**Hand-over after the visit to the joinery school and two furniture shops**

They cut joints with a hand-held router that finds its place by a camera and printed markers. It works on flat sheets, but not on the end of an upright board, where their tenons and finger joints go. They need a workstation fixture for the front edge of a bench: a level top with markers, an upright work face, and a support for the router's front edge beyond the board.

**Volume and price:** 3,000 a year, €150 factory cost at most.

**Top and work face**
- Marker field at least 420 × 240 mm, with the work face square to it within 0.1°.
- Sacrificial MDF strips, 25 or 50 mm high and 18.1 to 20.75 mm thick, go between the top and the work face and must press on the work. The face then returns to its height within 0.2 mm.
- Existing accessories: DIN 508 size 8 T-nuts; M8 jig screws, the lowest pair 400 mm apart; jigs with 8 mm locating holes, 80 mm apart in two columns 327 mm apart. Locators stand out 6 mm or more, and sit below the surface when unused.

**Router support**
- Level with the markers within 0.1 mm, all year.
- Sags 0.6 mm at most under 200 N (router and a leaning hand). The work face may take the same push.
- Set without tools, with 50 N at most, anywhere over 100 mm. Holds 100 N against sliding.
- Moved ten times a day; wearing parts last three years.

**Handling:** one person carries it, so 11 kg at most. Within 580 mm wide, 540 mm front to back and 230 mm below the bench top, in any setting. Dry, dusty shops where small parts get lost: nothing loose, and one key for daily use.

**Maker:** a light-metal products firm. Tooling must pay back within three years, and there are no skilled fitters, so nothing is filed or shimmed to fit.

---

## What a leaning hand does to the fixture

The 200 N acts in two bad places.

- **On the support, clamped as far out as it goes.** Two arms share it, but near one end of the bar one arm takes nearly all of it. With the bar's centre 157 mm from the wall, that arm sees 200 × 157 = 31.4 N·m.
- **On the foot of the work face, at its lowest.** The face is 200 mm high and drops 50 mm for the tall strip, so its foot hangs 207.5 mm below the bench top. The body backs it down to 70 mm and the locks sit 41 mm down. The locks share 200 × 137.5 / 29 = 950 N, or 475 N each; a push at one corner puts nearly all of it on one.

An M6 screw tightened with 4 N·m pulls about 4 / (0.2 × 0.006) = 3.3 kN, so either screw holds the 950 N alone. Stiffness and accuracy settle most sizes, not strength.

## Layout choices

| Question | Alternative | Chosen | Why |
|---|---|---|---|
| Body | Deck and front wall as separate plates | One casting, milled on top and front | 0.1° is 0.35 mm over the face's height. A bolted corner would need shimming, and there are no fitters. |
| Marker top | Solid aluminium, 17.85 mm thick | 5 mm aluminium plate on a higher deck | 47.4 × 27.3 × 1.785 cm weighs 6.2 kg in aluminium. The plate weighs 1.7 kg and its higher deck adds 0.5 kg. The 11 kg limit rules out the solid top. |
| Marker top | MDF, 17.85 mm thick | 5 mm aluminium plate on a higher deck | MDF also weighs 1.7 kg and costs less, but a 1 % seasonal change in it is 0.18 mm, more than the whole level tolerance. |
| Face height | Clamped slide | Three fixed keyhole heights, 25 mm apart | A slide must be measured at every return. |
| Router support | Rods sliding out of the body | Hook-on arms with a sliding bar | 0.05 mm of play in a 100 mm guide is 0.08 mm at 157 mm reach, nearly the whole level tolerance. |
| Bar lock | Threaded knobs | Cam handles | Ten settings a day, at two ends, is too much winding. |

## Hanging the face and arms without loose parts

One lock serves all four places. A peg with a 15 mm head passes the 16 mm end of a keyhole and drops 8 mm into an 11 mm slot. Its M6 screw draws the head against 4 mm of wall. The head bears on about 53 mm², so 3.3 kN gives 62 MPa on the casting.

One and a half turns free the peg by 1.5 mm. The screw's end is riveted over, so it stops there and stays captive. A spring holds the peg out ready for the next keyhole.

Each arm also has a dowel in an oblong hole, which stops it swinging. Its back touches the wall only on a land above the peg's centre and on two set screws in its foot. The lock therefore always loads the set screws, with about 3,300 × 5.5 / 65 = 280 N. Turning them tilts the arm either way and levels the bar.

## A bar that locks by hand

The bar is a 476 × 46 × 25.5 mm hollow section on tracks 454 mm apart. Alone it sags 200 × 454³ / (48 × 70,000 × 43,900) = 0.13 mm, which leaves most of the allowance to arms and body.

At each end a screw head runs under the lips of the track. Pressing the handle down turns a cam with 0.57 mm of lift: 0.27 mm raises the screw and takes up clearance, and 0.3 mm flattens an arched spring plate under the cam. The plate gives about 330 N. At 1,100 N/mm, a lip 0.05 mm thicker changes the grip by 55 N. A rigid seat would turn the same error into a loose or immovable handle. The cam passes centre by 8°, so the load keeps it shut.

The bar also locks in notches on the body's top edge. There its underside is level with the top and overhangs the face by 4 mm, so the user pushes the board up against it.

## Pressing strips of uneven thickness

The face is 21 mm thick, so the thinnest strip lies 2.9 mm short of its front. Three shafts, turned from above, each carry two eccentric lobes. Half a turn takes a lobe from 0.3 mm under flush to 3.3 mm out, or 3.06 mm after 0.24 mm of play. The lobe can't be driven back once friction reaches 0.14: 0.14 × (9 + 4.2) = 1.85 mm, more than the 1.8 mm throw. A spring under each shaft brakes it.

## Locators that disappear

Four pins run in M12 × 1 threads in the face. A 4 mm key brings each one out 7.5 mm, from 0.3 mm under the surface to 7.2 mm proud. A washer and circlip stop it behind. The face also has an engraved angle scale about each upper pin.

## Pieces, materials and processes at 3,000 a year

| Piece | Material | Process | What it asks of the shape |
|---|---|---|---|
| Body, arms | Aluminium A380 | Die cast, milled, powder coated | Draft, thin ribbed walls, 0.5 mm stock on milled faces |
| Clamping face | Aluminium 6061-T6 | Extruded, sawn, milled, anodised | Level T-slots run full width; upright ones open at the top for the cutter |
| Bar | Aluminium 6063-T6 | Hollow extrusion, milled, anodised | One constant void |
| Top plate | Aluminium 5083 | Cast plate, skimmed to 5 mm within 0.05 mm, routed, tapped, anodised | Plain outline; tapped holes run through, under the marker sheet |
| Marker sheet | PET | Die cut | Rounded corners |
| Handles | PA6-GF30 | Moulded | Draft; slots on both sides, so one shape fits both ends |
| Cam lobes | Acetal | Moulded | Draft, cored holes |
| Shafts, alignment pins, lock and track screws | Stainless 304 | Cold headed | Plain steps, one socket size |
| Pivot pins | Stainless 420 | Cold headed, drilled, hardened | Stepped end |
| Pegs | Steel C10C, zinc plated | Cold headed, drilled | Two flats |
| Spring plates | Stainless 301 | Blanked and formed | Wide bends |
| Coil springs | Spring steel | Coiled | Closed ends |

Extruding the five level slots saves milling 347 cm³ out of every face. Bench screws, pan-head screws, set screws, dowels, washers and circlips are bought.

## Order of assembly

1. Springs into the body, lobes into their windows, shafts down through them, lobe screws from the front.
2. Top plate screwed on from below; marker sheet bonded on.
3. Pins, washers and circlips into the face; then springs, pegs and lock screws, whose ends are riveted over.
4. The same locks into the arms, with dowels and levelling screws.
5. Spring plates, handles, pivot pins, track screws and drag screws into the bar.
6. Body onto the bench, face and arms hung and locked, bar dropped in, grip set, bar levelled.

## Check against the brief

| Target | Verdict |
|---|---|
| Marker field | Met: 474 × 273 mm |
| Face square within 0.1° | To be tested |
| Strips pressed | Not shown: 3.06 mm reach for 2.9 mm leaves 0.16 mm for the tolerances of face, bores and lobes. These must be added up before release, and the lobes made larger if they need more |
| Face returns within 0.2 mm | To be tested; pegs rest on milled keyholes |
| T-nuts, jig threads and holes | Met: 8.1 mm mouth, 15 mm undercut, M8 with the lowest pair 400 mm apart, 7.95 mm pins at 80 × 327 mm |
| Locators 6 mm out, sunk when unused | Met: 7.2 mm out, 0.3 mm under |
| Support level within 0.1 mm, all year | To be tested. Levelled at installation; over 30 °C the aluminium plate changes 5 × 0.000024 × 30 = 0.004 mm, where MDF would change 0.18 mm with the seasons. Levelled in the middle of the bar's travel, 102 mm from the wall, the plate's 0.05 mm thickness tolerance leaves 0.05 × 78 / 102 = 0.04 mm at the bar's edges in its end positions. That leaves 0.06 mm for the sheet, the bar and the tracks, whose tolerances have yet to be fitted into it; the bar may need milling to height |
| Sag 0.6 mm under 200 N | Missed by estimate near one arm, otherwise to be tested. Arms 19 mm deep would let the bar, fully out, sag about 0.72 mm with all 200 N over one of them. Their outer 107 mm alone would bend 200 × 107³ / (3 × 70,000 × 5,100) = 0.23 mm. At 29 mm deep the section has 16,000 mm⁴ and bends 0.07 mm, which leaves an estimated 0.56 mm under the bar's centre line, but about 0.56 × (180 / 157)² = 0.74 mm at its outer edge with the load there. The arms' roots and the wall behind them must be stiffened. With the load in the middle it is about 0.4 mm, 0.13 mm of that the bar's own bending |
| Same push on the work face | Locks hold, 950 N on one at worst against 3.3 kN; movement at the foot to be tested |
| Set over 100 mm | About 110 mm clamped as drawn; to be checked again with the stops in the tracks, which must leave 100 mm |
| Set without tools, 50 N | No tools needed; force estimated at 30 N, to be tested |
| Holds 100 N against sliding | To be tested; 2 locks × 2 faces × 0.15 × 250 N = 150 N |
| Wearing parts last three years | To be tested; 7,500 closings against an estimated 10,000 for the spring plates, which can be replaced |
| 11 kg | About 10.3 kg as drawn, to be weighed |
| 580 × 540 mm, 230 mm below bench | Met: 516 over the shut handles and 524 as they swing, 485 with the bar fully out, 207.5 below |
| Nothing loose, one key | Met: lock screws and pins are captive; 4 mm for daily use; the levelling screws take 2 mm |
| Dry, dusty shops | To be tested; chips fall out at the foot of the upright slots, dust through holes under the cam springs |
| €150, tooling payback | Not costed; quotes for parts and tooling are needed first. The extruded slots and the shared locks serve it, but the top costs more than MDF |
| No hand fitting | Met: levelling and grip are set by screws |

Trade-offs I accept:

- The arms adjust in tilt only, so they can't follow a top that swells. Under aluminium they needn't.
- The track screws stand 6 mm off the spring plates' middle, which the notched position needs. That lowers the grip to an estimated 250 to 300 N a lock. I would have liked 500 N.

I don't accept yet that the spring plates, which are wear parts, work above their fatigue limit. Their life must be worked out at the screw hole, and the plates made longer if it falls short of 7,500 closings.

What I don't accept: over the outermost 10 mm or so the bar lifts off and doesn't clamp, and a leaning hand could tip it off there with the cutter running. A safe hold over the whole track is missed. Before release each track must get a stop in its opening, pressed back by hand to take the bar out, and nobody should rout on the bar without them. The bar covers the openings there, so the stop's spring, and how a hand reaches it, have to be worked out.

The model doesn't have these stops yet.

design.py (build123d, millimetres) builds the pieces and their assembly, and ends with product, the parts list, where each made piece names the folder of its shop programs. Its other words: bodies: what moves as one, the first standing still; joins: how the copies of a body hold; joints: a tree, each at 0 in the pose drawn; after: joints that move first; holds_by: the pair that keeps a setting, or hand, or load; lifts_off: kept on by its weight, or free to be pulled out; flexible: thin and springy; stops: copies that meet at the end of a range; followers: pushed along until they touch; springs: their two ends; order: each copy with the way it comes from, and how far; show: about six seconds of the product at work; stands: false if it is held, hung or bolted down; mounted: what a wall, door or bench holds; set: formed after fitting; bends: pressed aside as the other moves; carries: the load of its use; yearly: how many are made in a year; spec: the ratings, loads, sizes and flows of such a product.

FILE: design.py
"""Bench fixture for a hand-held router. The body's front is y = 0; its heights count from the bench top."""
import math

from build123d import *


SIDES = (-1, 1)
STOCK = 0.5  # on cast faces that are milled
DRAFT, SHORT_DRAFT = 1, 3  # on deep and on shallow cast walls
BREAK = 0.5  # chamfer on the ends of pins and screws
KEY, SOCKET_DEPTH = 4, 3  # locks, pins, cams and track screws all take one hex key
M4, M5, M6, M8, CLEAR_M6 = 4, 5, 6, 8, 6.6

# Body
TOP = 43  # working plane above the bench
BODY_W, BODY_D, LIP = 476, 294, 21
END_DROP = 44  # the front wall hangs below the bench
NOTCH_Y = 4  # locked in these notches, the bar overhangs the face by 4 and stops the work level with the top
APRON_W, APRON_DROP = 392, 70  # its deeper middle backs the lowered face
WALL, FRONT_WALL, END_WALL, TOP_WALL, RIB = 3.5, 6.5, 5, 4, 7  # at the ceiling; the draft thins them to 3 or more
BEAM_D, CHANNEL_D = 22.5, 18  # outside and inside of the front beam
RIB_X = [s * x for s in SIDES for x in (46.5, 154, 193)]  # one on each side of the face's keyholes
END_RIB_X = [s * 214 for s in SIDES]  # beside the arms' keyholes
TRAY_W, TRAY_D = 474, 292  # its sides run on from the beam's ends
CELLS, CELL_X, CELL_Y, CELL_RIB, CELL_DRAFT = (5, 3), 93, 89.5, 2.5, 2  # the ribs under the deck stand on the bench
FLANGE_W, FLANGE_T = 515, 7
FLANGE_R, BENCH_SINK = 10, 12
FLANGES = ((35, 190), (235, 290))  # from and to, with a notch between
BENCH_HOLES = [(s * 244, y) for s in SIDES for y in (68, 264.5)]  # for M6 or 1/4-20
TABLE_THREADS = [(s * 246, 160) for s in SIDES]  # M6, for a perforated table

# Top
PLATE_W = 474
PLATE_T, PLATE_R, SHEET_T, BOND = 5, 3, 0.5, 0.15  # aluminium, which keeps its height all year; the bond is the adhesive
PLATE_D = BODY_D - LIP
DECK = TOP - SHEET_T - BOND - PLATE_T
PLATE_Y = LIP + PLATE_D / 2
TOP_SCREWS = [(i * 2 * CELL_X, PLATE_Y + s * CELL_Y) for i in (-1, 0, 1) for s in SIDES]
TOP_SCREW_L, DECK_HOLE = 8, 5.2  # M4, ending 0.5 below the plate's top

# Keyhole locks: a spring pushes each peg out, as far as the riveted end of its screw allows
PEG_D, PEG_FLATS, PEG_L, PEG_HEAD, PEG_HEAD_T = 10.8, 8.8, 9, 15, 3
PEG_POCKET, POCKET_DEPTH = (11.2, 9, 2), 5.5  # keeps the peg from turning
KEYHOLE_D, KEYHOLE_SLOT, KEYHOLE_DROP = 16, 11, 8
PEG_SAG = (KEYHOLE_SLOT - PEG_D) / 2  # the peg lies in its keyhole, and face and arms rest on its upper flat
GRIP, BACK_FACE_D, BACK_FACE_T = 4, 15.5, 6  # wall under a peg's head, and the room behind it
LOCK_HEAD, LOCK_HEAD_T, LOCK_SEAT = 12, 4, 14  # the screw's head bears this far in front of the body
LOCK_PITCH, LOCK_TRAVEL, LOCK_THREAD_L = 1, 1.5, 14  # one and a half turns
LOCK_STEM, LOCK_STOP, LOCK_STOP_T = 4.6, 8, 1.2
LOCK_L = LOCK_SEAT + GRIP + PEG_HEAD_T
PEG_SPRING_D, PEG_SPRING_WIRE, PEG_SPRING_COILS, PEG_SPRING_L, PEG_SPRING_FREE = 8, 0.7, 2.5, 5, 9  # 10 N locked, 6 N slack
PEG_SPRING_BORE, PEG_SPRING_DEPTH = 8.5, PEG_L - GRIP + PEG_SPRING_L
HEIGHTS = (0, 25, 50)  # of the face, below its highest

# Clamping face; its own y runs up to 0 at the top edge, z from the back
FACE_W, FACE_H, FACE_T, FACE_R = 423, 200, 21, 8
FACE_TOP = TOP - 0.5
PAD_R, PAD_CHAMFER = 2, 0.8
MOUTH, UNDERCUT, SLOT_LIP, SLOT_DEPTH = 8.1, 15, 4.5, 13  # T-slots for DIN 508 size 8 nuts
SLOT_PITCH, SLOT_END = 40, -193
SLOT_Y = [-13.5 - i * SLOT_PITCH for i in range(5)]
SLOT_X = (-127, -81.5, 81.5, 127)
ROW_Y = [y - SLOT_PITCH / 2 for y in SLOT_Y]
CHUTE, CHUTE_Y = (16, 32, 5.5), -191  # chips fall out at the foot of each upright slot
REBATE_Y, REBATE_T = -183, 4
PINS = [(s * 163.5, y) for s in SIDES for y in (ROW_Y[0], ROW_Y[2])]
SCALES = PINS[::2]  # a fence swings about the upper pins
TICK_FROM, TICK_TO, TICK_W, TICK_DEPTH = 42, 51, 1.1, 0.5
TICK_ANGLES = range(-5, 45, 5)
FENCE_THREADS = [(x, y - 35) for x, y in SCALES]  # M6
JIG_THREADS = [(s * x, y) for s in SIDES for x, y in ((143, ROW_Y[0]), (143, ROW_Y[2]), (200, -188.5))]  # M8 x 1.25
LOCK_X = 181
LOCKS = [(s * LOCK_X, ROW_Y[0]) for s in SIDES]
LOCK_POCKETS = [(x, y - PEG_SAG) for x, y in LOCKS]
LOCK_BORE, THREAD_SINK = 13, 0.8  # for the lock screw's head, and over a thread's diameter

# Alignment pins
PIN_BORE, PIN_D = 8, 7.95  # for the 8 mm holes of jigs
PIN_STROKE, PIN_SUNK, PIN_GUIDE, PIN_SHOULDER, PIN_TAPPED = 7.5, 0.3, 2.5, 10.6, 17
PIN_THREAD, PIN_PITCH, PIN_THREAD_L = 12, 1, 3.5  # M12 x 1; the key's 4 N m thrust with 2.2 kN
CLIP_BORE, CLIP_GROOVE, CLIP_SLOT, CLIP_EDGE, CLIP_T = 16, 16.8, 1.1, 1.2, 1  # for DIN 472 16 x 1; the groove bears 4.1 kN
SHIM_BORE, SHIM_T, SHIM_MAX = 8.4, 1.6, 1.8  # ISO 7089 M8; the thickest one leaves the circlip's groove open
CLIP_DEPTH = CLIP_EDGE + CLIP_SLOT + SHIM_MAX
PIN_REST = CLIP_EDGE + CLIP_T + SHIM_T
PIN_L = FACE_T - PIN_SUNK - PIN_REST
PIN_COLLAR = FACE_T - PIN_GUIDE - PIN_STROKE - PIN_REST

# Spoilboard cams: half a turn brings the lobes out 3.3, and the thinnest board needs 2.9
CAM_X, CAM_Y, CAM_BORE, CAM_TOP = (-146, 0, 146), 7.5, 8.5, TOP - 0.5
CAM_D, CAM_L, CAM_TURN = 8.4, 52, 180
LOBE_D, LOBE_H, LOBE_THROW, LOBE_DRAFT = 18, 10, 1.8, 0.6  # it locks itself from a friction of 0.14
HUB_D, HUB_H, LOBE_BORE = 11.5, 17, 8.85  # the bore at the wide end of its draft
CORE_D, CORE_X, CORE_Y = 2.3, 4.7, 5.7  # cored for even walls
DRIVE_L, DRIVE_HOLE, DRIVE_Y = 16, 4.1, -6.5  # an M4 set screw through shaft and lobe
WINDOW_W, WINDOW_H, WINDOW_R, WINDOW_DEPTH = 21, 19, 3.5, 18.6
WINDOW_X = (WINDOW_W - LOBE_D) / 2 - 0.05  # off centre: its left side stops the lobe at both ends of the half turn
WINDOW_Z = (TOP - 13.5, TOP - 38.5)
HOUSING, SPRING_BOSS = (28, 20, 48), (14.5, 13.5, 61)  # width, depth and height
DUST_D, DUST_DEPTH = 5.5, 16  # cored under each spring
RELIEF, RELIEF_Y, RELIEF_DEPTH = (16.4, 53, 3.5), -28.5, 3.7  # in the face's back, which lifts off past the lobes at any angle
SPRING_D, SPRING_WIRE, SPRING_COILS, SPRING_L, SPRING_FREE = 8, 1.4, 3, 9.5, 11.5  # 90 N brake the hubs on the windows' roofs
LOBE_Z = [z + (WINDOW_H - HUB_H) / 2 for z in WINDOW_Z]
SPRING_Z = CAM_TOP - CAM_L - SPRING_L

# Support bar; its own z runs down from the top
BAR_W, BAR_H, BAR_R, BAR_CHAMFER, BAR_Y = 46, 25.5, 4, 0.5, -83
VOID_W, VOID_R, BAR_ROOF, BAR_FLOOR = 33, 1.5, 4, 2.5
PIVOT_Z, PIVOT_TIP, FRONT_HOLE = -15.5, 5, 6.5
PIVOT_BORE, PIVOT_D, REAR_HOLE, PIVOT_FLOAT = 8.2, 7.9, 9.5, 0.45  # the pin rises and falls in the walls
PIVOT_SAG = (PIVOT_BORE - PIVOT_D) / 2  # the track screw pulls it to the bottom of the handle's bore
PIVOT_L, PIVOT_TIP_L, DRAG_L, DRAG_TIP_L = 45, 6.5, 10, 1  # a nylon-tipped screw in the pin keeps the track screw set
SCREW_Y, SCREW_L, SCREW_THREAD_L = 6, 17.5, 10  # the track screws stand behind the bar's middle
SCREW_HEAD, SCREW_HEAD_T, SCREW_NECK, SCREW_NECK_L, SCREW_HOLE = 13, 3, 8.5, 3, 5.3

# Lock handles, drawn shut about the pivot
HANDLE_W, HANDLE_R, HANDLE_REACH, HANDLE_SWING, ROOT_R = 30, 4, 32, 60.5, 1.5
HUB_R, CAM_R, CAM_THROW, PAST_CENTRE, FORK_W, FORK_X = 5.9, 5, 1.5, 8, 5.6, 6
CAM_REACH = CAM_R + CAM_THROW * math.cos(math.radians(PAST_CENTRE))

# Wear plates: arched leaf springs, drawn as the shut cams press them, 0.3 flatter than free; that grips with 330 N
WEAR_L, WEAR_W, WEAR_T, WEAR_R, WEAR_CROWN, WEAR_BEND, WEAR_PRESSED = 21, 29.8, 0.8, 1, 10, 4, 0.3
WEAR_RISE = BAR_H - BAR_FLOOR + PIVOT_Z - CAM_REACH - WEAR_T
BLADE_TOP = ((4, 1), (19, -5.5), (30.5, -14.5))
BLADE_UNDER = ((28, -17.5), (WEAR_L / 2, -CAM_REACH - WEAR_RISE), (3, -3.9))  # the handle lands on the plate's edge

# Support arms; their own z runs from the track
ARM_X, ARM_W, ARM_L, ARM_H, ARM_R = 227, 22, 171, 29, 8  # deep enough for a leaning hand over one arm
TRACK = TOP - BAR_H
TRACK_W, TRACK_LIP, ENTRY_D, ENTRY_Y = 9, 4, 16, -160
TRACK_FROM, HEAD_SLOT_W, HEAD_SLOT_H = -41, 14, 4  # milled under the lips, so that the grip is the same everywhere
LUG_H, LUG_R, LUG_T, ARM_PEG_Z, ARM_PARTING, RIM_R = 16, 3, LOCK_SEAT, 6.5, -1.5, 1.5
LAND_Z = 8  # the arm bears only above its peg, so the lock keeps the levelling screws loaded and they tilt it both ways
ARM_CHANNEL, LEG_H, LEG_D, LEG_WALL, LEG_GAP, GUSSET_R = 14.4, 59, 22, 7, 0.3, 40
LUG_CORE, LUG_CORE_Y, LUG_CORE_Z = (12.5, 5, 1.5), -10.5, -1.5  # cored from the channel
ARM_POCKET_Z = ARM_PEG_Z - PEG_SAG
DOWEL_D, DOWEL_L, DOWEL_OUT, DOWEL_BORE, DOWEL_Z, OBLONG_W, OBLONG_L = 8, 12, 5, 7.97, -42, 8.1, 11
LEVEL_L, LEVELS = 8, [(s * 5.5, -53) for s in SIDES]  # their tips pass on each side of the oblong hole

PEG_SEATS = [(x, FACE_TOP + y - h) for x, y in LOCKS for h in HEIGHTS] + [(s * ARM_X, TRACK + ARM_PEG_Z) for s in SIDES]
KEYHOLES = [(x, z + PEG_SAG) for x, z in PEG_SEATS]
OBLONGS = [(s * ARM_X, TRACK + DOWEL_Z + KEYHOLE_DROP / 2) for s in SIDES]
WINDOWS = [(x + WINDOW_X, z) for x in CAM_X for z in WINDOW_Z]

ON_FLOOR = (Align.CENTER, Align.CENTER, Align.MIN)


def body_envelope():
    """The casting's outside, parted at bench level."""
    with BuildPart() as envelope:
        for width, height in (BODY_W, TOP + STOCK), (BODY_W, -END_DROP), (APRON_W, -APRON_DROP):
            with BuildSketch():
                RectangleRounded(width + 2 * STOCK, 2 * BEAM_D, 2)
            extrude(amount=height, taper=DRAFT)
        split(bisect_by=Plane.XZ.offset(STOCK), keep=Keep.BOTTOM)
        with BuildSketch(), Locations((0, (TRAY_D + LIP / 2) / 2)):
            RectangleRounded(TRAY_W, TRAY_D - LIP / 2, 6)
        extrude(amount=DECK + STOCK, taper=DRAFT)
        with BuildSketch():
            for front, back in FLANGES:
                with Locations((0, (front + back) / 2)):
                    RectangleRounded(FLANGE_W, back - front, FLANGE_R)
        extrude(amount=FLANGE_T, taper=SHORT_DRAFT)
    return envelope.part


def body_casting():
    """A ribbed tray behind a front beam, hollowed from below"""
    ceiling = TOP - TOP_WALL
    with BuildPart() as casting:
        add(body_envelope())
        with BuildSketch(Plane.XY.offset(ceiling)), Locations((0, (FRONT_WALL + CHANNEL_D) / 2)):
            RectangleRounded(BODY_W - 2 * END_WALL, CHANNEL_D - FRONT_WALL, 1.5)
        extrude(amount=-TOP - APRON_DROP, taper=-DRAFT, mode=Mode.SUBTRACT)
        fillet(casting.edges(Select.LAST).group_by(Axis.Z)[-1], 0.8)
        with BuildSketch(), Locations((0, BEAM_D)):  # the beam's back wall ends at bench level
            Rectangle(BODY_W - 3 * END_WALL, BEAM_D)
        extrude(amount=-APRON_DROP, taper=-DRAFT, mode=Mode.SUBTRACT)
        with BuildSketch(), Locations((0, (TRAY_D + CHANNEL_D - 1) / 2)), GridLocations(CELL_X, CELL_Y, *CELLS):
            RectangleRounded(CELL_X - CELL_RIB, CELL_Y - CELL_RIB, 4)
        extrude(amount=DECK - WALL, taper=CELL_DRAFT, mode=Mode.SUBTRACT)
        fillet(casting.edges(Select.LAST).group_by(Axis.Z)[-1], 1.5)
        ribs = [(places, RIB, LIP, ceiling + drop - 1) for places, drop in ((RIB_X, APRON_DROP), (END_RIB_X, END_DROP))]
        for places, width, depth, height in *ribs, ([x + WINDOW_X for x in CAM_X], *HOUSING), (CAM_X, *SPRING_BOSS):
            with BuildSketch(Plane.XY.offset(ceiling)), Locations(*[(x, 1) for x in places]):
                Rectangle(width, depth, align=(Align.CENTER, Align.MIN))
            extrude(amount=-height, taper=DRAFT)
        with BuildSketch(Plane.XY.offset(ceiling - SPRING_BOSS[2])), Locations(*[(x, CAM_Y) for x in CAM_X]):
            Circle(DUST_D / 2)
        extrude(amount=DUST_DEPTH, taper=SHORT_DRAFT, mode=Mode.SUBTRACT)
    return casting.part


def make_body():
    with BuildPart() as body:
        add(body_casting())
        split(bisect_by=Plane.XY.offset(TOP), keep=Keep.BOTTOM)
        split(bisect_by=Plane.XZ, keep=Keep.BOTTOM)
        with Locations((0, LIP, DECK)):  # seat of the top plate
            Box(FLANGE_W, BODY_D, TOP, align=(Align.CENTER, Align.MIN, Align.MIN), mode=Mode.SUBTRACT)
        with BuildSketch(Plane.XZ), Locations(*WINDOWS):
            RectangleRounded(WINDOW_W, WINDOW_H, WINDOW_R)
        extrude(amount=-WINDOW_DEPTH, mode=Mode.SUBTRACT)
        with BuildSketch(Plane.XZ):
            with Locations(*KEYHOLES):
                SlotCenterPoint((0, KEYHOLE_DROP / 2), (0, 0), KEYHOLE_SLOT)
                with Locations((0, KEYHOLE_DROP)):
                    Circle(KEYHOLE_D / 2)
            with Locations(*OBLONGS):
                SlotCenterToCenter(OBLONG_L, OBLONG_W, rotation=90)
        extrude(amount=-GRIP - BACK_FACE_T, mode=Mode.SUBTRACT)
        with BuildSketch(Plane.XZ.offset(-GRIP)), Locations(*KEYHOLES):
            SlotCenterPoint((0, KEYHOLE_DROP / 2), (0, 0), BACK_FACE_D)
        extrude(amount=-BACK_FACE_T, mode=Mode.SUBTRACT)
        for z, width, depth in (TOP, TRACK_W, TRACK_LIP), (TOP - TRACK_LIP, HEAD_SLOT_W, HEAD_SLOT_H):
            with BuildSketch(Plane.XY.offset(z)), Locations(*[(s * ARM_X, 0) for s in SIDES]):
                SlotCenterToCenter(2 * NOTCH_Y, width, rotation=90)
            extrude(amount=-depth, mode=Mode.SUBTRACT)
        with Locations(*[(x, CAM_Y, TOP) for x in CAM_X]):
            Hole(CAM_BORE / 2, TOP - SPRING_Z)
        with Locations(*[(x, y, DECK) for x, y in TOP_SCREWS]):
            Hole(DECK_HOLE / 2, WALL + 1)
        with Locations(*[(x, y, FLANGE_T) for x, y in BENCH_HOLES]):
            CounterSinkHole(CLEAR_M6 / 2, BENCH_SINK / 2, FLANGE_T, 90)
        with Locations(*[(x, y, FLANGE_T) for x, y in TABLE_THREADS]):
            Hole(M6 / 2, FLANGE_T)
    return body.part


def make_top_plate():
    with BuildPart() as plate:
        with BuildSketch():
            RectangleRounded(PLATE_W, PLATE_D, PLATE_R)
        extrude(amount=PLATE_T)
        with Locations(*[(x, y - PLATE_Y) for x, y in TOP_SCREWS]):
            Cylinder(M4 / 2, PLATE_T, align=ON_FLOOR, mode=Mode.SUBTRACT)
    return plate.part


def make_marker_sheet():
    with BuildPart() as sheet:
        with BuildSketch():
            RectangleRounded(PLATE_W, PLATE_D, PLATE_R)
        extrude(amount=SHEET_T)
    return sheet.part


def make_cam_shaft():
    with BuildPart() as shaft:
        with BuildSketch():
            Circle(CAM_D / 2)
        extrude(amount=-CAM_L)
        chamfer(shaft.edges().filter_by(GeomType.CIRCLE), BREAK)
        with Locations(Plane.XZ), Locations(*[(0, z - CAM_TOP) for z in LOBE_Z]):
            Hole(M4 / 2)
        with BuildSketch():
            RegularPolygon(KEY / 2, 6, major_radius=False)
        extrude(amount=-SOCKET_DEPTH, mode=Mode.SUBTRACT)
    return shaft.part


def make_cam_lobe():
    with BuildPart() as lobe:
        with BuildSketch(Plane.XY.offset(-LOBE_H / 2)), Locations((0, LOBE_THROW)):
            Circle(LOBE_D / 2)
        extrude(amount=LOBE_H, taper=LOBE_DRAFT)
        with BuildSketch(Plane.XY.offset(LOBE_H / 2)), Locations(*[(s * CORE_X, CORE_Y) for s in SIDES]):
            Circle(CORE_D / 2)
        extrude(amount=-LOBE_H, taper=LOBE_DRAFT, mode=Mode.SUBTRACT)
        for s in SIDES:
            with BuildSketch(Plane.XY.offset(s * LOBE_H / 2)):
                Circle(HUB_D / 2)
            extrude(amount=s * (HUB_H - LOBE_H) / 2, taper=DRAFT)
        with BuildSketch(Plane.XY.offset(-HUB_H / 2)):
            Circle(LOBE_BORE / 2)
        extrude(amount=HUB_H, taper=LOBE_DRAFT, mode=Mode.SUBTRACT)
        with Locations(Plane.XZ):
            Hole(DRIVE_HOLE / 2)
    return lobe.part


def make_cam_spring():
    return make_ring(SPRING_D - 2 * SPRING_WIRE, SPRING_D, SPRING_L)


def face_outline():
    with BuildSketch() as outline:
        Rectangle(FACE_W, FACE_H, align=(Align.CENTER, Align.MAX))
        fillet(outline.vertices().group_by(Axis.Y)[0], FACE_R)
        fillet(outline.vertices().group_by(Axis.Y)[-1], PAD_R)
    return outline.sketch


def face_pads():
    """What the mouths of the T-slots leave of the front."""
    with BuildSketch() as pads:
        add(face_outline())
        with Locations(*[(0, y) for y in SLOT_Y]):
            Rectangle(2 * FACE_W, MOUTH, mode=Mode.SUBTRACT)
        with Locations(*[(x, 0) for x in SLOT_X]):
            SlotCenterToCenter(-2 * SLOT_END, MOUTH, rotation=90, mode=Mode.SUBTRACT)
        corners = pads.vertices().filter_by_position(Axis.Y, REBATE_Y, 1)
        fillet([v for v in corners if v.Y < SLOT_Y[0] / 2 or abs(v.X) < FACE_W / 2 - 2 * PAD_R], PAD_R)
    return pads.sketch


def scale_ticks():
    """Both ends of each tick."""
    return [[(x + s * r * math.sin(math.radians(a)), y - r * math.cos(math.radians(a))) for r in (TICK_FROM, TICK_TO)]
            for s, (x, y) in zip(SIDES, SCALES) for a in TICK_ANGLES]

def make_clamping_face():
    floor, under_lip = FACE_T - SLOT_DEPTH, FACE_T - SLOT_LIP
    with BuildPart() as face:
        extrude(face_outline(), amount=under_lip)
        with BuildSketch(Plane.XY.offset(under_lip)):
            add(face_pads())
        extrude(amount=SLOT_LIP)
        chamfer(face.edges().group_by(Axis.Z)[-1], PAD_CHAMFER)
        with BuildSketch(Plane.YZ):
            with Locations(*[(y, (floor + under_lip) / 2) for y in SLOT_Y]):
                Rectangle(UNDERCUT, under_lip - floor)
            with Locations((REBATE_Y, 0)):
                Rectangle(FACE_H, 2 * REBATE_T, align=(Align.MAX, Align.CENTER))
        extrude(amount=FACE_W, both=True, mode=Mode.SUBTRACT)
        with BuildSketch(Plane.XY.offset(floor)), Locations(*[(x, 0) for x in SLOT_X]):
            SlotCenterToCenter(-2 * SLOT_END, UNDERCUT, rotation=90)
        extrude(amount=under_lip - floor, mode=Mode.SUBTRACT)
        with BuildSketch(), Locations(*[(x, CHUTE_Y) for x in SLOT_X]):
            RectangleRounded(*CHUTE, align=(Align.CENTER, Align.MAX))
        extrude(amount=under_lip, mode=Mode.SUBTRACT)
        with BuildSketch(), Locations(*[(x, RELIEF_Y) for x in CAM_X]):
            RectangleRounded(*RELIEF)
        extrude(amount=RELIEF_DEPTH, mode=Mode.SUBTRACT)
        with BuildSketch(), Locations(*LOCK_POCKETS):
            RectangleRounded(*PEG_POCKET)
        extrude(amount=POCKET_DEPTH, mode=Mode.SUBTRACT)
        with Locations(*LOCKS):
            Cylinder(PEG_SPRING_BORE / 2, PEG_SPRING_DEPTH, align=ON_FLOOR, mode=Mode.SUBTRACT)
        with Locations(*PINS):
            for d, depth in (PIN_BORE, FACE_T), (PIN_THREAD - PIN_PITCH, FACE_T - PIN_GUIDE), (PIN_THREAD, PIN_TAPPED), (CLIP_BORE, CLIP_DEPTH):
                Cylinder(d / 2, depth, align=ON_FLOOR, mode=Mode.SUBTRACT)
            with Locations((0, 0, CLIP_EDGE)):
                Cylinder(CLIP_GROOVE / 2, CLIP_SLOT, align=ON_FLOOR, mode=Mode.SUBTRACT)
        with Locations((0, 0, FACE_T)):
            with Locations(*LOCKS):
                CounterBoreHole(CLEAR_M6 / 2, LOCK_BORE / 2, FACE_T - LOCK_SEAT)
            for d, places in (M8, JIG_THREADS), (M6, FENCE_THREADS):
                with Locations(*places):
                    CounterSinkHole(d / 2, (d + THREAD_SINK) / 2, counter_sink_angle=90)
        with BuildSketch(Plane.XY.offset(FACE_T)):
            for inner, outer in scale_ticks():
                SlotCenterPoint((Vector(inner) + Vector(outer)) / 2, outer, TICK_W)
        extrude(amount=-TICK_DEPTH, taper=45, mode=Mode.SUBTRACT)
    return face.part


def make_alignment_pin():
    with BuildPart() as pin:
        Cylinder(PIN_THREAD / 2, PIN_THREAD_L, align=ON_FLOOR)
        Cylinder(PIN_SHOULDER / 2, PIN_COLLAR, align=ON_FLOOR)
        Cylinder(PIN_D / 2, PIN_L, align=ON_FLOOR)
        chamfer([pin.edges().filter_by(GeomType.CIRCLE).sort_by(Axis.Z)[i] for i in (0, -1)], BREAK)
        with BuildSketch(Plane.XY.offset(PIN_L)):
            RegularPolygon(KEY / 2, 6, major_radius=False)
        extrude(amount=-SOCKET_DEPTH, mode=Mode.SUBTRACT)
    return pin.part


def make_lock_peg():
    with BuildPart() as peg:
        with BuildSketch():
            Circle(PEG_HEAD / 2)
        extrude(amount=-PEG_HEAD_T)
        with BuildSketch():
            Circle(PEG_D / 2)
            Rectangle(PEG_D, PEG_FLATS, mode=Mode.INTERSECT)
        extrude(amount=PEG_L)
        chamfer(peg.edges().group_by(Axis.Z)[0], BREAK)
        Hole(M6 / 2)
    return peg.part


def make_peg_spring():
    return make_ring(PEG_SPRING_D - 2 * PEG_SPRING_WIRE, PEG_SPRING_D, PEG_SPRING_L)


def make_lock_screw(stop_d=LOCK_STOP):
    """Its stem is riveted over behind the peg; the blank has the same metal at the stem's diameter."""
    with BuildPart() as screw:
        Cylinder(LOCK_HEAD / 2, LOCK_HEAD_T, align=ON_FLOOR)
        chamfer(screw.edges().sort_by(Axis.Z)[-1], BREAK)
        for d, length in (M6, LOCK_L), (LOCK_STEM, LOCK_TRAVEL), (stop_d, LOCK_STOP_T * (LOCK_STOP / stop_d) ** 2):
            with BuildSketch(Plane.XY.offset(screw.vertices().sort_by(Axis.Z)[0].Z)):
                Circle(d / 2)
            extrude(amount=-length)
        with BuildSketch(Plane.XY.offset(LOCK_HEAD_T)):
            RegularPolygon(KEY / 2, 6, major_radius=False)
        extrude(amount=-SOCKET_DEPTH, mode=Mode.SUBTRACT)
    return screw.part


def arm_envelope():
    """The casting's outside, parted just under the rounded rim."""
    with BuildPart() as envelope:
        with BuildSketch(Plane.XY.offset(ARM_PARTING)) as plan:
            with Locations((0, -LEG_GAP)):
                Rectangle(ARM_W, ARM_L - LEG_GAP, align=(Align.CENTER, Align.MAX))
            fillet(plan.vertices().group_by(Axis.Y)[0], ARM_R)
        extrude(amount=STOCK - ARM_PARTING)
        fillet(envelope.edges().group_by(Axis.Z)[-1].sort_by(Axis.Y)[:-1], RIM_R)
        extrude(plan.sketch, amount=-LEG_H - ARM_PARTING, taper=DRAFT)
        with BuildSketch(Plane.YZ) as under:
            Polygon((-2 * ARM_L, -ARM_H), (-2 * ARM_L, -LEG_H), (-LEG_WALL, -LEG_H), (-LEG_D, -ARM_H), align=None)
            fillet(under.vertices().group_by(Axis.Y)[-1].sort_by(Axis.X)[-1], GUSSET_R)
        extrude(amount=ARM_W, both=True, mode=Mode.SUBTRACT)
        with BuildSketch(Plane.XY.offset(ARM_PARTING)), Locations((0, -LUG_T / 2)):
            Rectangle(ARM_W, LUG_T + 2 * STOCK)
        extrude(amount=LUG_H - ARM_PARTING, taper=DRAFT)
        fillet(envelope.edges().filter_by(Axis.Y).group_by(Axis.Z)[-1], LUG_R)
    return envelope.part


def arm_casting():
    with BuildPart() as casting:
        add(arm_envelope())
        with BuildSketch(Plane.XY.offset(-TRACK_LIP - STOCK)) as channel:
            with Locations((0, -LEG_WALL)):
                Rectangle(ARM_CHANNEL, ARM_CHANNEL / 2 - ENTRY_Y - LEG_WALL, align=(Align.CENTER, Align.MAX))
            for end, radius in (0, 7), (-1, 1.5):
                fillet(channel.vertices().group_by(Axis.Y)[end], radius)
        extrude(amount=-LEG_H, taper=-DRAFT, mode=Mode.SUBTRACT)
        fillet(casting.edges(Select.LAST).group_by(Axis.Z)[-1], 0.6)
        with BuildSketch(Plane.XY.offset(LUG_CORE_Z)), Locations((0, LUG_CORE_Y)):
            RectangleRounded(*LUG_CORE)
        extrude(amount=-TRACK_LIP, taper=-SHORT_DRAFT, mode=Mode.SUBTRACT)
        fillet(casting.edges(Select.LAST).group_by(Axis.Z)[-1], 1)
    return casting.part


def make_support_arm():
    with BuildPart() as arm:
        add(arm_casting())
        split(bisect_by=Plane.XZ, keep=Keep.TOP)
        with Locations((0, -LUG_T, 0)):  # the track and the lug's front
            Box(2 * ARM_W, ARM_L, 2 * LUG_H, align=(Align.CENTER, Align.MAX, Align.MIN), mode=Mode.SUBTRACT)
        with BuildSketch():
            SlotCenterPoint((0, (TRACK_FROM + ENTRY_Y) / 2), (0, ENTRY_Y), TRACK_W)
            with Locations((0, ENTRY_Y)):
                Circle(ENTRY_D / 2)
        extrude(amount=-ARM_H, mode=Mode.SUBTRACT)
        with BuildSketch(Plane.XY.offset(-TRACK_LIP)):
            SlotCenterPoint((0, (TRACK_FROM + ENTRY_Y) / 2), (0, ENTRY_Y), HEAD_SLOT_W)
        extrude(amount=-HEAD_SLOT_H, mode=Mode.SUBTRACT)
        with Locations((0, -LEG_GAP, LAND_Z)):  # the relief under the land
            Box(2 * ARM_W, LUG_T, LUG_H, align=(Align.CENTER, Align.MIN, Align.MAX), mode=Mode.SUBTRACT)
        with BuildSketch(Plane.XZ), Locations((0, ARM_POCKET_Z)):
            RectangleRounded(*PEG_POCKET)
        extrude(amount=POCKET_DEPTH, mode=Mode.SUBTRACT)
        with BuildSketch(Plane.XZ), Locations((0, ARM_PEG_Z)):
            Circle(PEG_SPRING_BORE / 2)
        extrude(amount=PEG_SPRING_DEPTH, mode=Mode.SUBTRACT)
        for d, places in (CLEAR_M6, [(0, ARM_PEG_Z)]), (DOWEL_BORE, [(0, DOWEL_Z)]), (M4, LEVELS):
            with Locations(Plane.XZ), Locations(*places):
                Hole(d / 2)
    return arm.part


def bar_void():
    with BuildSketch() as void, Locations((0, -BAR_ROOF)):
        RectangleRounded(VOID_W, BAR_H - BAR_ROOF - BAR_FLOOR, VOID_R, align=(Align.CENTER, Align.MAX))
    return void.sketch


def make_support_bar():
    with BuildPart() as bar:
        with BuildSketch():
            RectangleRounded(BODY_W, BAR_W, BAR_R)
        extrude(amount=-BAR_H)
        chamfer(bar.edges().filter_by(Plane.XY), BAR_CHAMFER)
        with BuildSketch(Plane.YZ):
            add(bar_void())
        extrude(amount=BODY_W, both=True, mode=Mode.SUBTRACT)
        for d, way in (FRONT_HOLE, 1), (REAR_HOLE, -1):
            with BuildSketch(Plane.XZ), Locations(*[(s * ARM_X, PIVOT_Z - PIVOT_FLOAT) for s in SIDES]):
                Circle(d / 2)
            extrude(amount=way * BAR_W, mode=Mode.SUBTRACT)
        with Locations(*[(s * ARM_X, SCREW_Y, -BAR_H) for s in SIDES]):
            Cylinder(SCREW_HOLE / 2, BAR_FLOOR, align=ON_FLOOR, mode=Mode.SUBTRACT)
    return bar.part


def handle_profile():
    past = math.radians(PAST_CENTRE)
    with BuildSketch() as profile:
        Circle(HUB_R)
        with Locations((-CAM_THROW * math.sin(past), -CAM_THROW * math.cos(past))):
            Circle(CAM_R)
        with BuildLine():
            top = ThreePointArc(*BLADE_TOP)
            TangentArc(top @ 1, BLADE_UNDER[0], tangent=top % 1)
            ThreePointArc(*BLADE_UNDER)
            Line(BLADE_UNDER[-1], BLADE_TOP[0])
        make_face()
        fillet(profile.vertices().sort_by(Axis.Y)[-1], ROOT_R)
    return profile.sketch


def make_lock_handle():
    with BuildPart() as handle:
        with BuildSketch(Plane.XZ):
            add(handle_profile())
        extrude(amount=HANDLE_W, both=True)
        with BuildSketch(Plane.XY.offset(BLADE_UNDER[0][1] - 1)):
            RectangleRounded(2 * HANDLE_REACH, HANDLE_W, HANDLE_R)
        extrude(amount=HANDLE_REACH, taper=DRAFT, mode=Mode.INTERSECT)
        with BuildSketch(Plane.XY.offset(-HUB_R - CAM_THROW)):  # two forks for the track screw, so that one handle fits both ends
            with Locations(*[(FORK_X, s * SCREW_Y) for s in SIDES]):
                RectangleRounded(3 * HUB_R, FORK_W, 1, align=(Align.MAX, Align.CENTER))
        extrude(amount=3 * HUB_R, taper=-DRAFT, mode=Mode.SUBTRACT)
        with Locations(Plane.XZ):
            Hole(PIVOT_BORE / 2)
    return handle.part


def make_pivot_pin():
    with BuildPart() as pin:
        Cylinder(PIVOT_TIP / 2, PIVOT_L)
        with BuildSketch(Plane.XY.offset(-PIVOT_L / 2)):
            Circle(PIVOT_D / 2)
        extrude(amount=PIVOT_L - PIVOT_TIP_L)
        chamfer([pin.edges().filter_by(GeomType.CIRCLE).sort_by(Axis.Z)[i] for i in (0, -1)], BREAK)
        with Locations(Plane.XZ), Locations((0, -SCREW_Y)):
            Hole(M5 / 2)
        with BuildSketch(Plane.XY.offset(-SCREW_Y)):
            Circle(M4 / 2)
        extrude(amount=-PIVOT_L, mode=Mode.SUBTRACT)
    return pin.part


def make_track_screw():
    with BuildPart() as screw:
        with BuildSketch():
            Circle(SCREW_HEAD / 2)
        extrude(amount=-SCREW_HEAD_T)
        Cylinder(SCREW_NECK / 2, SCREW_NECK_L, align=ON_FLOOR)
        Cylinder(M5 / 2, SCREW_L, align=ON_FLOOR)
        chamfer([screw.edges().filter_by(GeomType.CIRCLE).sort_by(Axis.Z)[i] for i in (0, -1)], BREAK)
        with BuildSketch(Plane.XY.offset(-SCREW_HEAD_T)):
            RegularPolygon(KEY / 2, 6, major_radius=False)
        extrude(amount=SOCKET_DEPTH, mode=Mode.SUBTRACT)
    return screw.part


def make_wear_plate():
    underside = [(-WEAR_L / 2, 0), (-WEAR_CROWN / 2, WEAR_RISE), (WEAR_CROWN / 2, WEAR_RISE), (WEAR_L / 2, 0)]
    with BuildPart() as plate:
        with BuildSketch(Plane.XZ) as section:
            Polygon(*underside, *[(x, z + WEAR_T) for x, z in underside[::-1]], align=None)
            fillet(section.vertices().group_by(Axis.Y)[1], WEAR_BEND)
            fillet(section.vertices().group_by(Axis.Y)[-1], WEAR_BEND + WEAR_T)
        extrude(amount=WEAR_W / 2, both=True)
        fillet(plate.edges().filter_by(Axis.Z), WEAR_R)
        with Locations((0, SCREW_Y)):
            Hole(SCREW_HOLE / 2)
    return plate.part


# Standard parts


def make_screw(d, length, head, head_h, sunk=False, key=0):
    with BuildPart() as screw:
        with BuildSketch():
            Circle(d / 2)
        extrude(amount=-length)
        if sunk:
            with Locations((0, 0, -head_h)):
                Cone(d / 2, head / 2, head_h, align=ON_FLOOR)
        elif head_h:
            Cylinder(head / 2, head_h, align=ON_FLOOR)
            fillet(screw.edges().sort_by(Axis.Z)[-1], 0.7 * head_h)
        with BuildSketch(screw.faces().sort_by(Axis.Z)[-1]):
            if key:
                RegularPolygon(key / 2, 6, major_radius=False)
            else:
                Rectangle(0.9 * d, 0.2 * d)
                Rectangle(0.2 * d, 0.9 * d)
        extrude(amount=-0.4 * d, mode=Mode.SUBTRACT)
    return screw.part


def make_drag_screw():
    with BuildPart() as screw:
        with Locations((0, 0, DRAG_L)):
            add(make_screw(M4, DRAG_L - DRAG_TIP_L, 0, 0, key=2))
        Cylinder(1, DRAG_TIP_L, align=ON_FLOOR)
    return screw.part


def make_ring(bore, outside, thickness):
    with BuildPart() as ring:
        with BuildSketch():
            Circle(outside / 2)
            Circle(bore / 2, mode=Mode.SUBTRACT)
        extrude(amount=thickness)
    return ring.part


def make_circlip():
    back, lug, gap, hole = 2, 3.8, 4.2, 1.7
    with BuildPart() as clip:
        with BuildSketch():
            Circle(CLIP_GROOVE / 2)
            with Locations((0, -0.2 * back)):
                Circle(CLIP_GROOVE / 2 - 0.8 * back, mode=Mode.SUBTRACT)
            with Locations((0, lug - CLIP_GROOVE / 2)):
                Rectangle(CLIP_GROOVE, lug, align=(Align.CENTER, Align.MAX))
            Circle(CLIP_GROOVE / 2, mode=Mode.INTERSECT)
            Rectangle(gap, CLIP_GROOVE, align=(Align.CENTER, Align.MAX), mode=Mode.SUBTRACT)
            with Locations(*[(s * (gap / 2 + hole), -5.9) for s in SIDES]):
                Circle(hole / 2, mode=Mode.SUBTRACT)
        extrude(amount=CLIP_T)
    return clip.part


def make_locating_pin():
    with BuildPart() as pin:
        Cylinder(DOWEL_D / 2, DOWEL_L, align=ON_FLOOR)
        chamfer(pin.edges().filter_by(GeomType.CIRCLE), 0.8)
    return pin.part


FORWARD = Rot(90, 0, 0)  # a piece's z points at the user
BENCH = FACE_H - FACE_TOP  # the face hangs this far below the bench top
BODY = Pos(0, 0, BENCH)
FACE = Pos(0, 0, FACE_H) * FORWARD
BAR = BODY * Pos(0, BAR_Y, TOP)
CAMS = [BODY * Pos(x, CAM_Y, 0) for x in CAM_X]
ARMS = [BODY * Pos(s * ARM_X, 0, TRACK) for s in SIDES]
PIVOTS = [BAR * Pos(s * ARM_X, 0, PIVOT_Z) for s in SIDES]
PEGS = [FACE * Pos(x, y) for x, y in LOCKS] + [place * Pos(Z=ARM_PEG_Z) * FORWARD for place in ARMS]
SCREW_AT = BAR_Y + SCREW_Y

if __name__ == "__main__":
    arm, peg, pin, handle = make_support_arm(), make_lock_peg(), make_alignment_pin(), make_lock_handle()
    shaft, lobe, pivot, track_screw, wear_plate = make_cam_shaft(), make_cam_lobe(), make_pivot_pin(), make_track_screw(), make_wear_plate()
    lock_screw = make_lock_screw()
    assembly = Compound(children=[
        BODY * make_body(),  # Body-1
        *[BODY * Pos(x, y, FLANGE_T) * make_screw(6, 35, 12, 3, sunk=True) for x, y in BENCH_HOLES],  # Bench screw
        BODY * Pos(0, PLATE_Y, DECK) * make_top_plate(),  # Top plate-1
        *[BODY * Pos(x, y, DECK - WALL) * Rot(180, 0, 0) * make_screw(M4, TOP_SCREW_L, 8, 3.1) for x, y in TOP_SCREWS],  # Top screw
        BODY * Pos(0, PLATE_Y, TOP - SHEET_T) * make_marker_sheet(),  # Marker sheet-1
        *[place * Pos(Z=CAM_TOP) * shaft for place in CAMS],  # Cam shaft
        *[place * Pos(Z=z) * lobe for z in LOBE_Z for place in CAMS],  # Cam lobe
        *[place * Pos(Z=SPRING_Z) * make_cam_spring() for place in CAMS],  # Cam spring
        *[place * Pos(0, DRIVE_Y, z) * FORWARD * make_screw(M4, DRIVE_L, 0, 0, key=2) for z in LOBE_Z for place in CAMS],  # Lobe screw
        FACE * make_clamping_face(),  # Clamping face-1
        *[FACE * Pos(x, y, PIN_REST) * pin for x, y in PINS],  # Alignment pin
        *[FACE * Pos(x, y, PIN_REST - SHIM_T) * make_ring(SHIM_BORE, CLIP_BORE, SHIM_T) for x, y in PINS],  # Stop washer
        *[FACE * Pos(x, y, CLIP_EDGE) * make_circlip() for x, y in PINS],  # Pin circlip
        *[place * arm for place in ARMS],  # Support arm
        *[place * Pos(Z=-GRIP) * peg for place in PEGS],  # Lock peg
        *[place * Pos(Z=PEG_L - GRIP) * make_peg_spring() for place in PEGS],  # Peg spring
        *[place * Pos(Z=LOCK_SEAT) * lock_screw for place in PEGS],  # Lock screw
        *[place * Pos(0, DOWEL_OUT, DOWEL_Z) * FORWARD * make_locating_pin() for place in ARMS],  # Locating pin
        *[place * Pos(x, -LEVEL_L, z) * FORWARD * make_screw(M4, LEVEL_L, 0, 0, key=2) for x, z in LEVELS for place in ARMS],  # Levelling screw
        BAR * make_support_bar(),  # Support bar-1
        *[place * Pos(0, BAR_Y, BAR_FLOOR) * wear_plate for place in ARMS],  # Wear plate
        *[place * Rot(0, 0, turn) * handle for place, turn in zip(PIVOTS, (180, 0))],  # Lock handle
        *[place * Pos(Z=-PIVOT_SAG) * FORWARD * pivot for place in PIVOTS],  # Pivot pin
        *[place * Pos(0, SCREW_AT, -TRACK_LIP) * track_screw for place in ARMS],  # Track screw
        *[place * Pos(0, SCREW_Y + M5 / 2, -PIVOT_SAG) * Rot(-90, 0, 0) * make_drag_screw() for place in PIVOTS],  # Drag screw
    ])


def copies(name, *numbers):
    return [f"{name}-{n}" for n in numbers]


def thread(male, d, pitch, start, end):
    return {"male": male, "d": d, "pitch": pitch, "from": start, "to": end}


def patch_screw(length, grams):
    return {"bought": f"set screw M4 x {length}, socket 2, ISO 4026 with a locking patch to DIN 267-28", "material": "steel, 45H",
            "finish": "black steel", "grams": grams, "threads": [thread(True, M4, 0.7, [0, 0, 0], [0, 0, -length])]}


UP, DOWN, FRONT, BACK = [0, 0, 1], [0, 0, -1], [0, -1, 0], [0, 1, 0]
HANDS = (1, -1, "left"), (2, 1, "right")  # copy, side, name
UNLOCKED = {f"{hand} handle": HANDLE_SWING for _, _, hand in HANDS}
LOCKED = dict.fromkeys(UNLOCKED, 0)
LOCK_Z, LOCK_TURN = FACE_H + ROW_Y[0], 360 * LOCK_TRAVEL / LOCK_PITCH
PIN_OUT = 360 * PIN_STROKE / PIN_PITCH

BAR_RANGE = [ENTRY_Y - (ENTRY_D - SCREW_HEAD) / 2 - SCREW_AT, TRACK_FROM + (TRACK_W - SCREW_NECK) / 2 - SCREW_AT]

FACE_LIFT = PEG_SAG + KEYHOLE_DROP + (KEYHOLE_D - PEG_HEAD) / 2
HOOK_IN = [[0, 0, KEYHOLE_DROP], [0, -40, 0]]  # the lock screws are slack meanwhile

product = {
    "name": "Router workstation fixture",
    "yearly": 3000,
    "pieces": {
        "Body": {"folder": "body", "material": "aluminium A380", "finish": "black paint"},
        "Top plate": {"folder": "top_plate", "material": "aluminium 5083", "finish": "black anodised"},
        "Marker sheet": {"folder": "marker_sheet", "material": "PET", "finish": "white plastic"},
        "Cam shaft": {"folder": "cam_shaft", "material": "stainless steel 304", "finish": "stainless steel"},
        "Cam lobe": {"folder": "cam_lobe", "material": "acetal (POM)", "finish": "light grey plastic"},
        "Cam spring": {"folder": "cam_spring", "material": "spring steel", "finish": "bright steel"},
        "Clamping face": {"folder": "clamping_face", "material": "aluminium 6061-T6", "finish": "black anodised",
                          "threads": [thread(False, PIN_THREAD, PIN_PITCH, [x, y, CLIP_DEPTH], [x, y, PIN_TAPPED]) for x, y in PINS]},
        "Alignment pin": {"folder": "alignment_pin", "material": "stainless steel 304", "finish": "stainless steel",
                          "threads": [thread(True, PIN_THREAD, PIN_PITCH, [0, 0, 0], [0, 0, PIN_THREAD_L])]},
        "Lock peg": {"folder": "lock_peg", "material": "cold-heading steel C10C", "finish": "zinc steel",
                     "threads": [thread(False, M6, LOCK_PITCH, [0, 0, -PEG_HEAD_T], [0, 0, PEG_L])]},
        "Peg spring": {"folder": "peg_spring", "material": "spring steel", "finish": "bright steel"},
        "Lock screw": {"folder": "lock_screw", "material": "stainless steel 304", "finish": "stainless steel", "set": True,
                       "threads": [thread(True, M6, LOCK_PITCH, [0, 0, -LOCK_L], [0, 0, LOCK_THREAD_L - LOCK_L])]},
        "Support arm": {"folder": "support_arm", "material": "aluminium A380", "finish": "black paint"},
        "Support bar": {"folder": "support_bar", "material": "aluminium 6063-T6", "finish": "black anodised"},
        "Lock handle": {"folder": "lock_handle", "material": "PA6-GF30", "finish": "#2b2b2e plastic"},
        "Pivot pin": {"folder": "pivot_pin", "material": "stainless steel 420", "finish": "stainless steel",
                      "threads": [thread(False, M5, 0.8, [0, -PIVOT_D / 2, -SCREW_Y], [0, PIVOT_D / 2, -SCREW_Y]),
                                  thread(False, M4, 0.7, [0, 0, -PIVOT_L / 2], [0, 0, -SCREW_Y - M5 / 2])]},
        "Track screw": {"folder": "track_screw", "material": "stainless steel 304", "finish": "stainless steel",
                        "threads": [thread(True, M5, 0.8, [0, 0, SCREW_L - SCREW_THREAD_L], [0, 0, SCREW_L])]},
        "Wear plate": {"folder": "wear_plate", "material": "stainless spring steel 301", "finish": "stainless steel", "flexible": True},
        "Bench screw": {"bought": "WOOD 6x35"},
        "Top screw": {"bought": "pan-head screw M4 x 8, ISO 7045 with a locking patch to DIN 267-28", "material": "steel, 4.8",
                      "finish": "zinc steel", "grams": 1.6, "threads": [thread(True, M4, 0.7, [0, 0, 0], [0, 0, -TOP_SCREW_L])]},
        "Lobe screw": patch_screw(DRIVE_L, 1.2),
        "Stop washer": {"bought": "ISO7089 M8"},
        "Pin circlip": {"bought": "bore circlip DIN 472 16 x 1, groove 16.8 x 1.1", "material": "spring steel",
                        "finish": "blackened spring steel", "grams": 0.6, "flexible": True},
        "Locating pin": {"bought": "ISO2338 8x12"},
        "Levelling screw": patch_screw(LEVEL_L, 0.5),
        "Drag screw": {"bought": "set screw with nylon tip M4 x 10, socket 2", "material": "steel, 45H",
                       "finish": "black steel", "grams": 0.6, "threads": [thread(True, M4, 0.7, [0, 0, DRAG_TIP_L], [0, 0, DRAG_L])]},
    },
    "bodies": {
        "frame": ["Body-1"],  # with the arms, which unhook like the face and are tilted by their levelling screws
        "face": ["Clamping face-1", *copies("Stop washer", 1, 2, 3, 4), *copies("Pin circlip", 1, 2, 3, 4), *copies("Peg spring", 1, 2)],
        "bar": ["Support bar-1", *copies("Wear plate", 1, 2)],
        **{f"{hand} lock": [f"Lock screw-{n}"] for n, _, hand in HANDS},
        **{f"{hand} peg": [f"Lock peg-{n}"] for n, _, hand in HANDS},
        # a key turns the track screw in its pin to set the grip
        **{f"{hand} draw": [f"Pivot pin-{n}", f"Track screw-{n}", f"Drag screw-{n}"] for n, _, hand in HANDS},
        **{f"{hand} handle": [f"Lock handle-{n}"] for n, _, hand in HANDS},
        **{f"pin {n}": [f"Alignment pin-{n}"] for n in (1, 2, 3, 4)},
        **{f"cam {n}": [f"Cam shaft-{n}", *copies("Cam lobe", n, n + 3), *copies("Lobe screw", n, n + 3)] for n in (1, 2, 3)},
    },
    # the sheet is bonded over its whole face, and passes its load straight to the plate
    "joins": [["Marker sheet-1", "Top plate-1", "glue"], *[[f"Locating pin-{n}", f"Support arm-{n}", "press"] for n in (1, 2)]],
    "joints": [
        # unlocked, the face is lifted by hand or falls back into its keyholes; at the top it pulls out, and hangs again 25 or 50 lower
        {"name": "face lift", "type": "slide", "on": "frame", "moves": "face", "at": [0, 0, LOCK_Z], "axis": UP,
         "range": [0, FACE_LIFT], "after": {"left lock": LOCK_TURN, "right lock": LOCK_TURN}, "holds_by": "hand"},
        *[{"name": f"{hand} peg", "type": "slide", "on": "face", "moves": f"{hand} peg", "at": [s * LOCK_X, 0, LOCK_Z], "axis": BACK,
           "range": [0, LOCK_TRAVEL]} for _, s, hand in HANDS],
        *[{"name": f"{hand} lock", "type": "screw", "on": f"{hand} peg", "moves": f"{hand} lock", "at": [s * LOCK_X, -LOCK_SEAT, LOCK_Z], "axis": FRONT,
           "pitch": LOCK_PITCH, "range": [0, LOCK_TURN]} for _, s, hand in HANDS],
        # the bar lifts off at the tracks' openings, and also locks in the body's notches
        {"name": "bar", "type": "slide", "on": "frame", "moves": "bar", "at": [0, BAR_Y, BENCH + TRACK], "axis": BACK,
         "range": BAR_RANGE, "after": UNLOCKED, "holds_by": ["Track screw-1", "Support arm-1"], "lifts_off": True},
        *[{"name": f"{hand} draw", "type": "slide", "on": "bar", "moves": f"{hand} draw", "at": [s * ARM_X, SCREW_AT, BENCH + TRACK], "axis": UP,
           "range": [-0.7, 0.05]} for _, s, hand in HANDS],
        *[{"name": f"{hand} handle", "type": "hinge", "on": f"{hand} draw", "moves": f"{hand} handle", "at": [s * ARM_X, BAR_Y, BENCH + TOP + PIVOT_Z],
           "axis": [0, -s, 0], "range": [0, HANDLE_SWING], "holds_by": [f"Lock handle-{n}", f"Wear plate-{n}"]} for n, s, hand in HANDS],
        *[{"name": f"pin {n}", "type": "screw", "on": "face", "moves": f"pin {n}", "at": [x, -FACE_T, FACE_H + y], "axis": FRONT,
           "pitch": PIN_PITCH, "range": [0, PIN_OUT]} for n, (x, y) in enumerate(PINS, 1)],
        *[{"name": f"cam {n}", "type": "hinge", "on": "frame", "moves": f"cam {n}", "at": [x, CAM_Y, BENCH + CAM_TOP], "axis": DOWN,
           "range": [0, CAM_TURN], "holds_by": [f"Cam lobe-{n}", "Body-1"]} for n, x in enumerate(CAM_X, 1)],
    ],
    "springs": [
        *[{"copy": f"Cam spring-{n}", "from": ["frame", [x, CAM_Y, BENCH + SPRING_Z]], "to": [f"cam {n}", [x, CAM_Y, BENCH + SPRING_Z + SPRING_L]]}
          for n, x in enumerate(CAM_X, 1)],
        *[{"copy": f"Peg spring-{n}", "from": ["face", [s * LOCK_X, -PEG_SPRING_DEPTH, LOCK_Z]], "to": [f"{hand} peg", [s * LOCK_X, GRIP - PEG_L, LOCK_Z]]}
          for n, s, hand in HANDS],
    ],
    "followers": [
        *[{"joint": f"{hand} peg", "between": [f"Lock screw-{n}", "Clamping face-1"], "toward": 1} for n, _, hand in HANDS],
        # as a handle is lifted, its plate springs back by the first 0.3 of the draw
        *[{"joint": f"{hand} draw", "between": [f"Lock handle-{n}", f"Wear plate-{n}"], "toward": -1} for n, _, hand in HANDS],
    ],
    "bends": [[f"Wear plate-{n}", f"Lock handle-{n}"] for n in (1, 2)],
    "stops": [
        *[{"joint": "face lift", "at": at, "between": ["Lock peg-1", "Body-1"]} for at in (0, FACE_LIFT)],
        *[{"joint": f"{hand} peg", "at": 0, "between": [f"Lock peg-{n}", "Body-1"]} for n, _, hand in HANDS],
        *[{"joint": f"{hand} lock", "at": LOCK_TURN, "between": [f"Lock screw-{n}", f"Lock peg-{n}"]} for n, _, hand in HANDS],
        *[{"joint": f"cam {n}", "at": at, "between": [f"Cam lobe-{n}", "Body-1"]} for n in (1, 2, 3) for at in (0, CAM_TURN)],
        *[{"joint": "bar", "at": at, "between": ["Track screw-1", "Support arm-1"]} for at in BAR_RANGE],
        *[{"joint": f"{hand} handle", "at": at, "between": [f"Lock handle-{n}", other]}
          for n, _, hand in HANDS for at, other in ((0, f"Wear plate-{n}"), (HANDLE_SWING, "Support bar-1"))],
        *[{"joint": f"pin {n}", "at": at, "between": [f"Alignment pin-{n}", other]}
          for n in (1, 2, 3, 4) for at, other in ((0, f"Stop washer-{n}"), (PIN_OUT, "Clamping face-1"))],
    ],
    "order": [
        {"put": ["Body-1"]},
        {"put": copies("Cam spring", 1, 2, 3), "from": UP, "travel": 70},
        {"put": copies("Cam lobe", 1, 2, 3, 4, 5, 6), "from": FRONT, "travel": 30},
        {"put": copies("Cam shaft", 1, 2, 3), "from": UP, "travel": 60},
        {"put": copies("Lobe screw", 1, 2, 3, 4, 5, 6), "from": FRONT, "travel": 30},
        {"put": ["Top plate-1"], "from": UP, "travel": 30},
        {"put": copies("Top screw", 1, 2, 3, 4, 5, 6), "from": DOWN, "travel": 30},
        {"put": ["Marker sheet-1"], "from": UP, "travel": 20},
        {"put": copies("Bench screw", 1, 2, 3, 4), "from": UP, "travel": 50},
        {"group": "face", "steps": [
            {"put": ["Clamping face-1"]},
            {"put": copies("Alignment pin", 1, 2, 3, 4), "from": BACK, "travel": 30},
            *[{"put": copies(name, 1, 2, 3, 4), "from": BACK, "travel": 10} for name in ("Stop washer", "Pin circlip")],
            *[{"put": copies(name, 1, 2), "from": BACK, "travel": 15} for name in ("Peg spring", "Lock peg")],
            {"put": copies("Lock screw", 1, 2), "from": FRONT, "travel": 35}]},
        {"put": ["@face"], "path": HOOK_IN},
        *[step for n, _, hand in HANDS for step in (
            {"group": f"{hand} arm", "steps": [
                {"put": [f"Support arm-{n}"]},
                {"put": [f"Locating pin-{n}", *copies("Levelling screw", n, n + 2), f"Peg spring-{n + 2}"], "from": BACK, "travel": 15},
                {"put": [f"Lock peg-{n + 2}"], "from": BACK, "travel": 15},
                {"put": [f"Lock screw-{n + 2}"], "from": FRONT, "travel": 30}]},
            {"put": [f"@{hand} arm"], "path": HOOK_IN})],
        {"group": "bar", "steps": [
            {"put": ["Support bar-1"]},
            *[{"put": [f"{name}-{n}"], "from": [s, 0, 0], "travel": 30} for name in ("Wear plate", "Lock handle") for n, s, _ in HANDS],
            {"put": copies("Pivot pin", 1, 2), "from": BACK, "travel": 50},
            {"put": copies("Track screw", 1, 2), "from": DOWN, "travel": 20},
            {"put": copies("Drag screw", 1, 2), "from": BACK, "travel": 20}]},
        {"put": ["@bar"], "path": [[0, ENTRY_Y - SCREW_AT, 0], [0, 0, 30]]},  # with its handles up
    ],
    "show": [
        {"move": {"pin 1": PIN_OUT, "pin 2": PIN_OUT}, "seconds": 1.2},
        {"move": UNLOCKED, "seconds": 0.7},
        {"move": {"bar": -60}, "seconds": 1.2},
        {"move": {"bar": 25}, "seconds": 1.4},
        {"move": LOCKED, "seconds": 0.7},
        {"move": {f"cam {n}": CAM_TURN for n in (1, 2, 3)}, "seconds": 0.8},
    ],
    "carries": [{"on": ["Support bar-1"], "newtons": 200}, {"on": ["Marker sheet-1"], "newtons": 200},
                {"on": ["Clamping face-1"], "newtons": 200, "way": BACK}],
    "stands": False,
    "mounted": ["Body-1", *copies("Bench screw", 1, 2, 3, 4)],
    "spec": {"size": [515, 465, 200], "grams": 10300, "mates": [["Clamping face-1", "M8"], ["Body-1", "M6"]],
             "loads": [*[{"joint": f"{hand} handle", "newtons": 80} for _, _, hand in HANDS],
                       *[{"joint": joint, "newton_metres": 4} for joint in ("pin 1", "cam 1")]]},
}
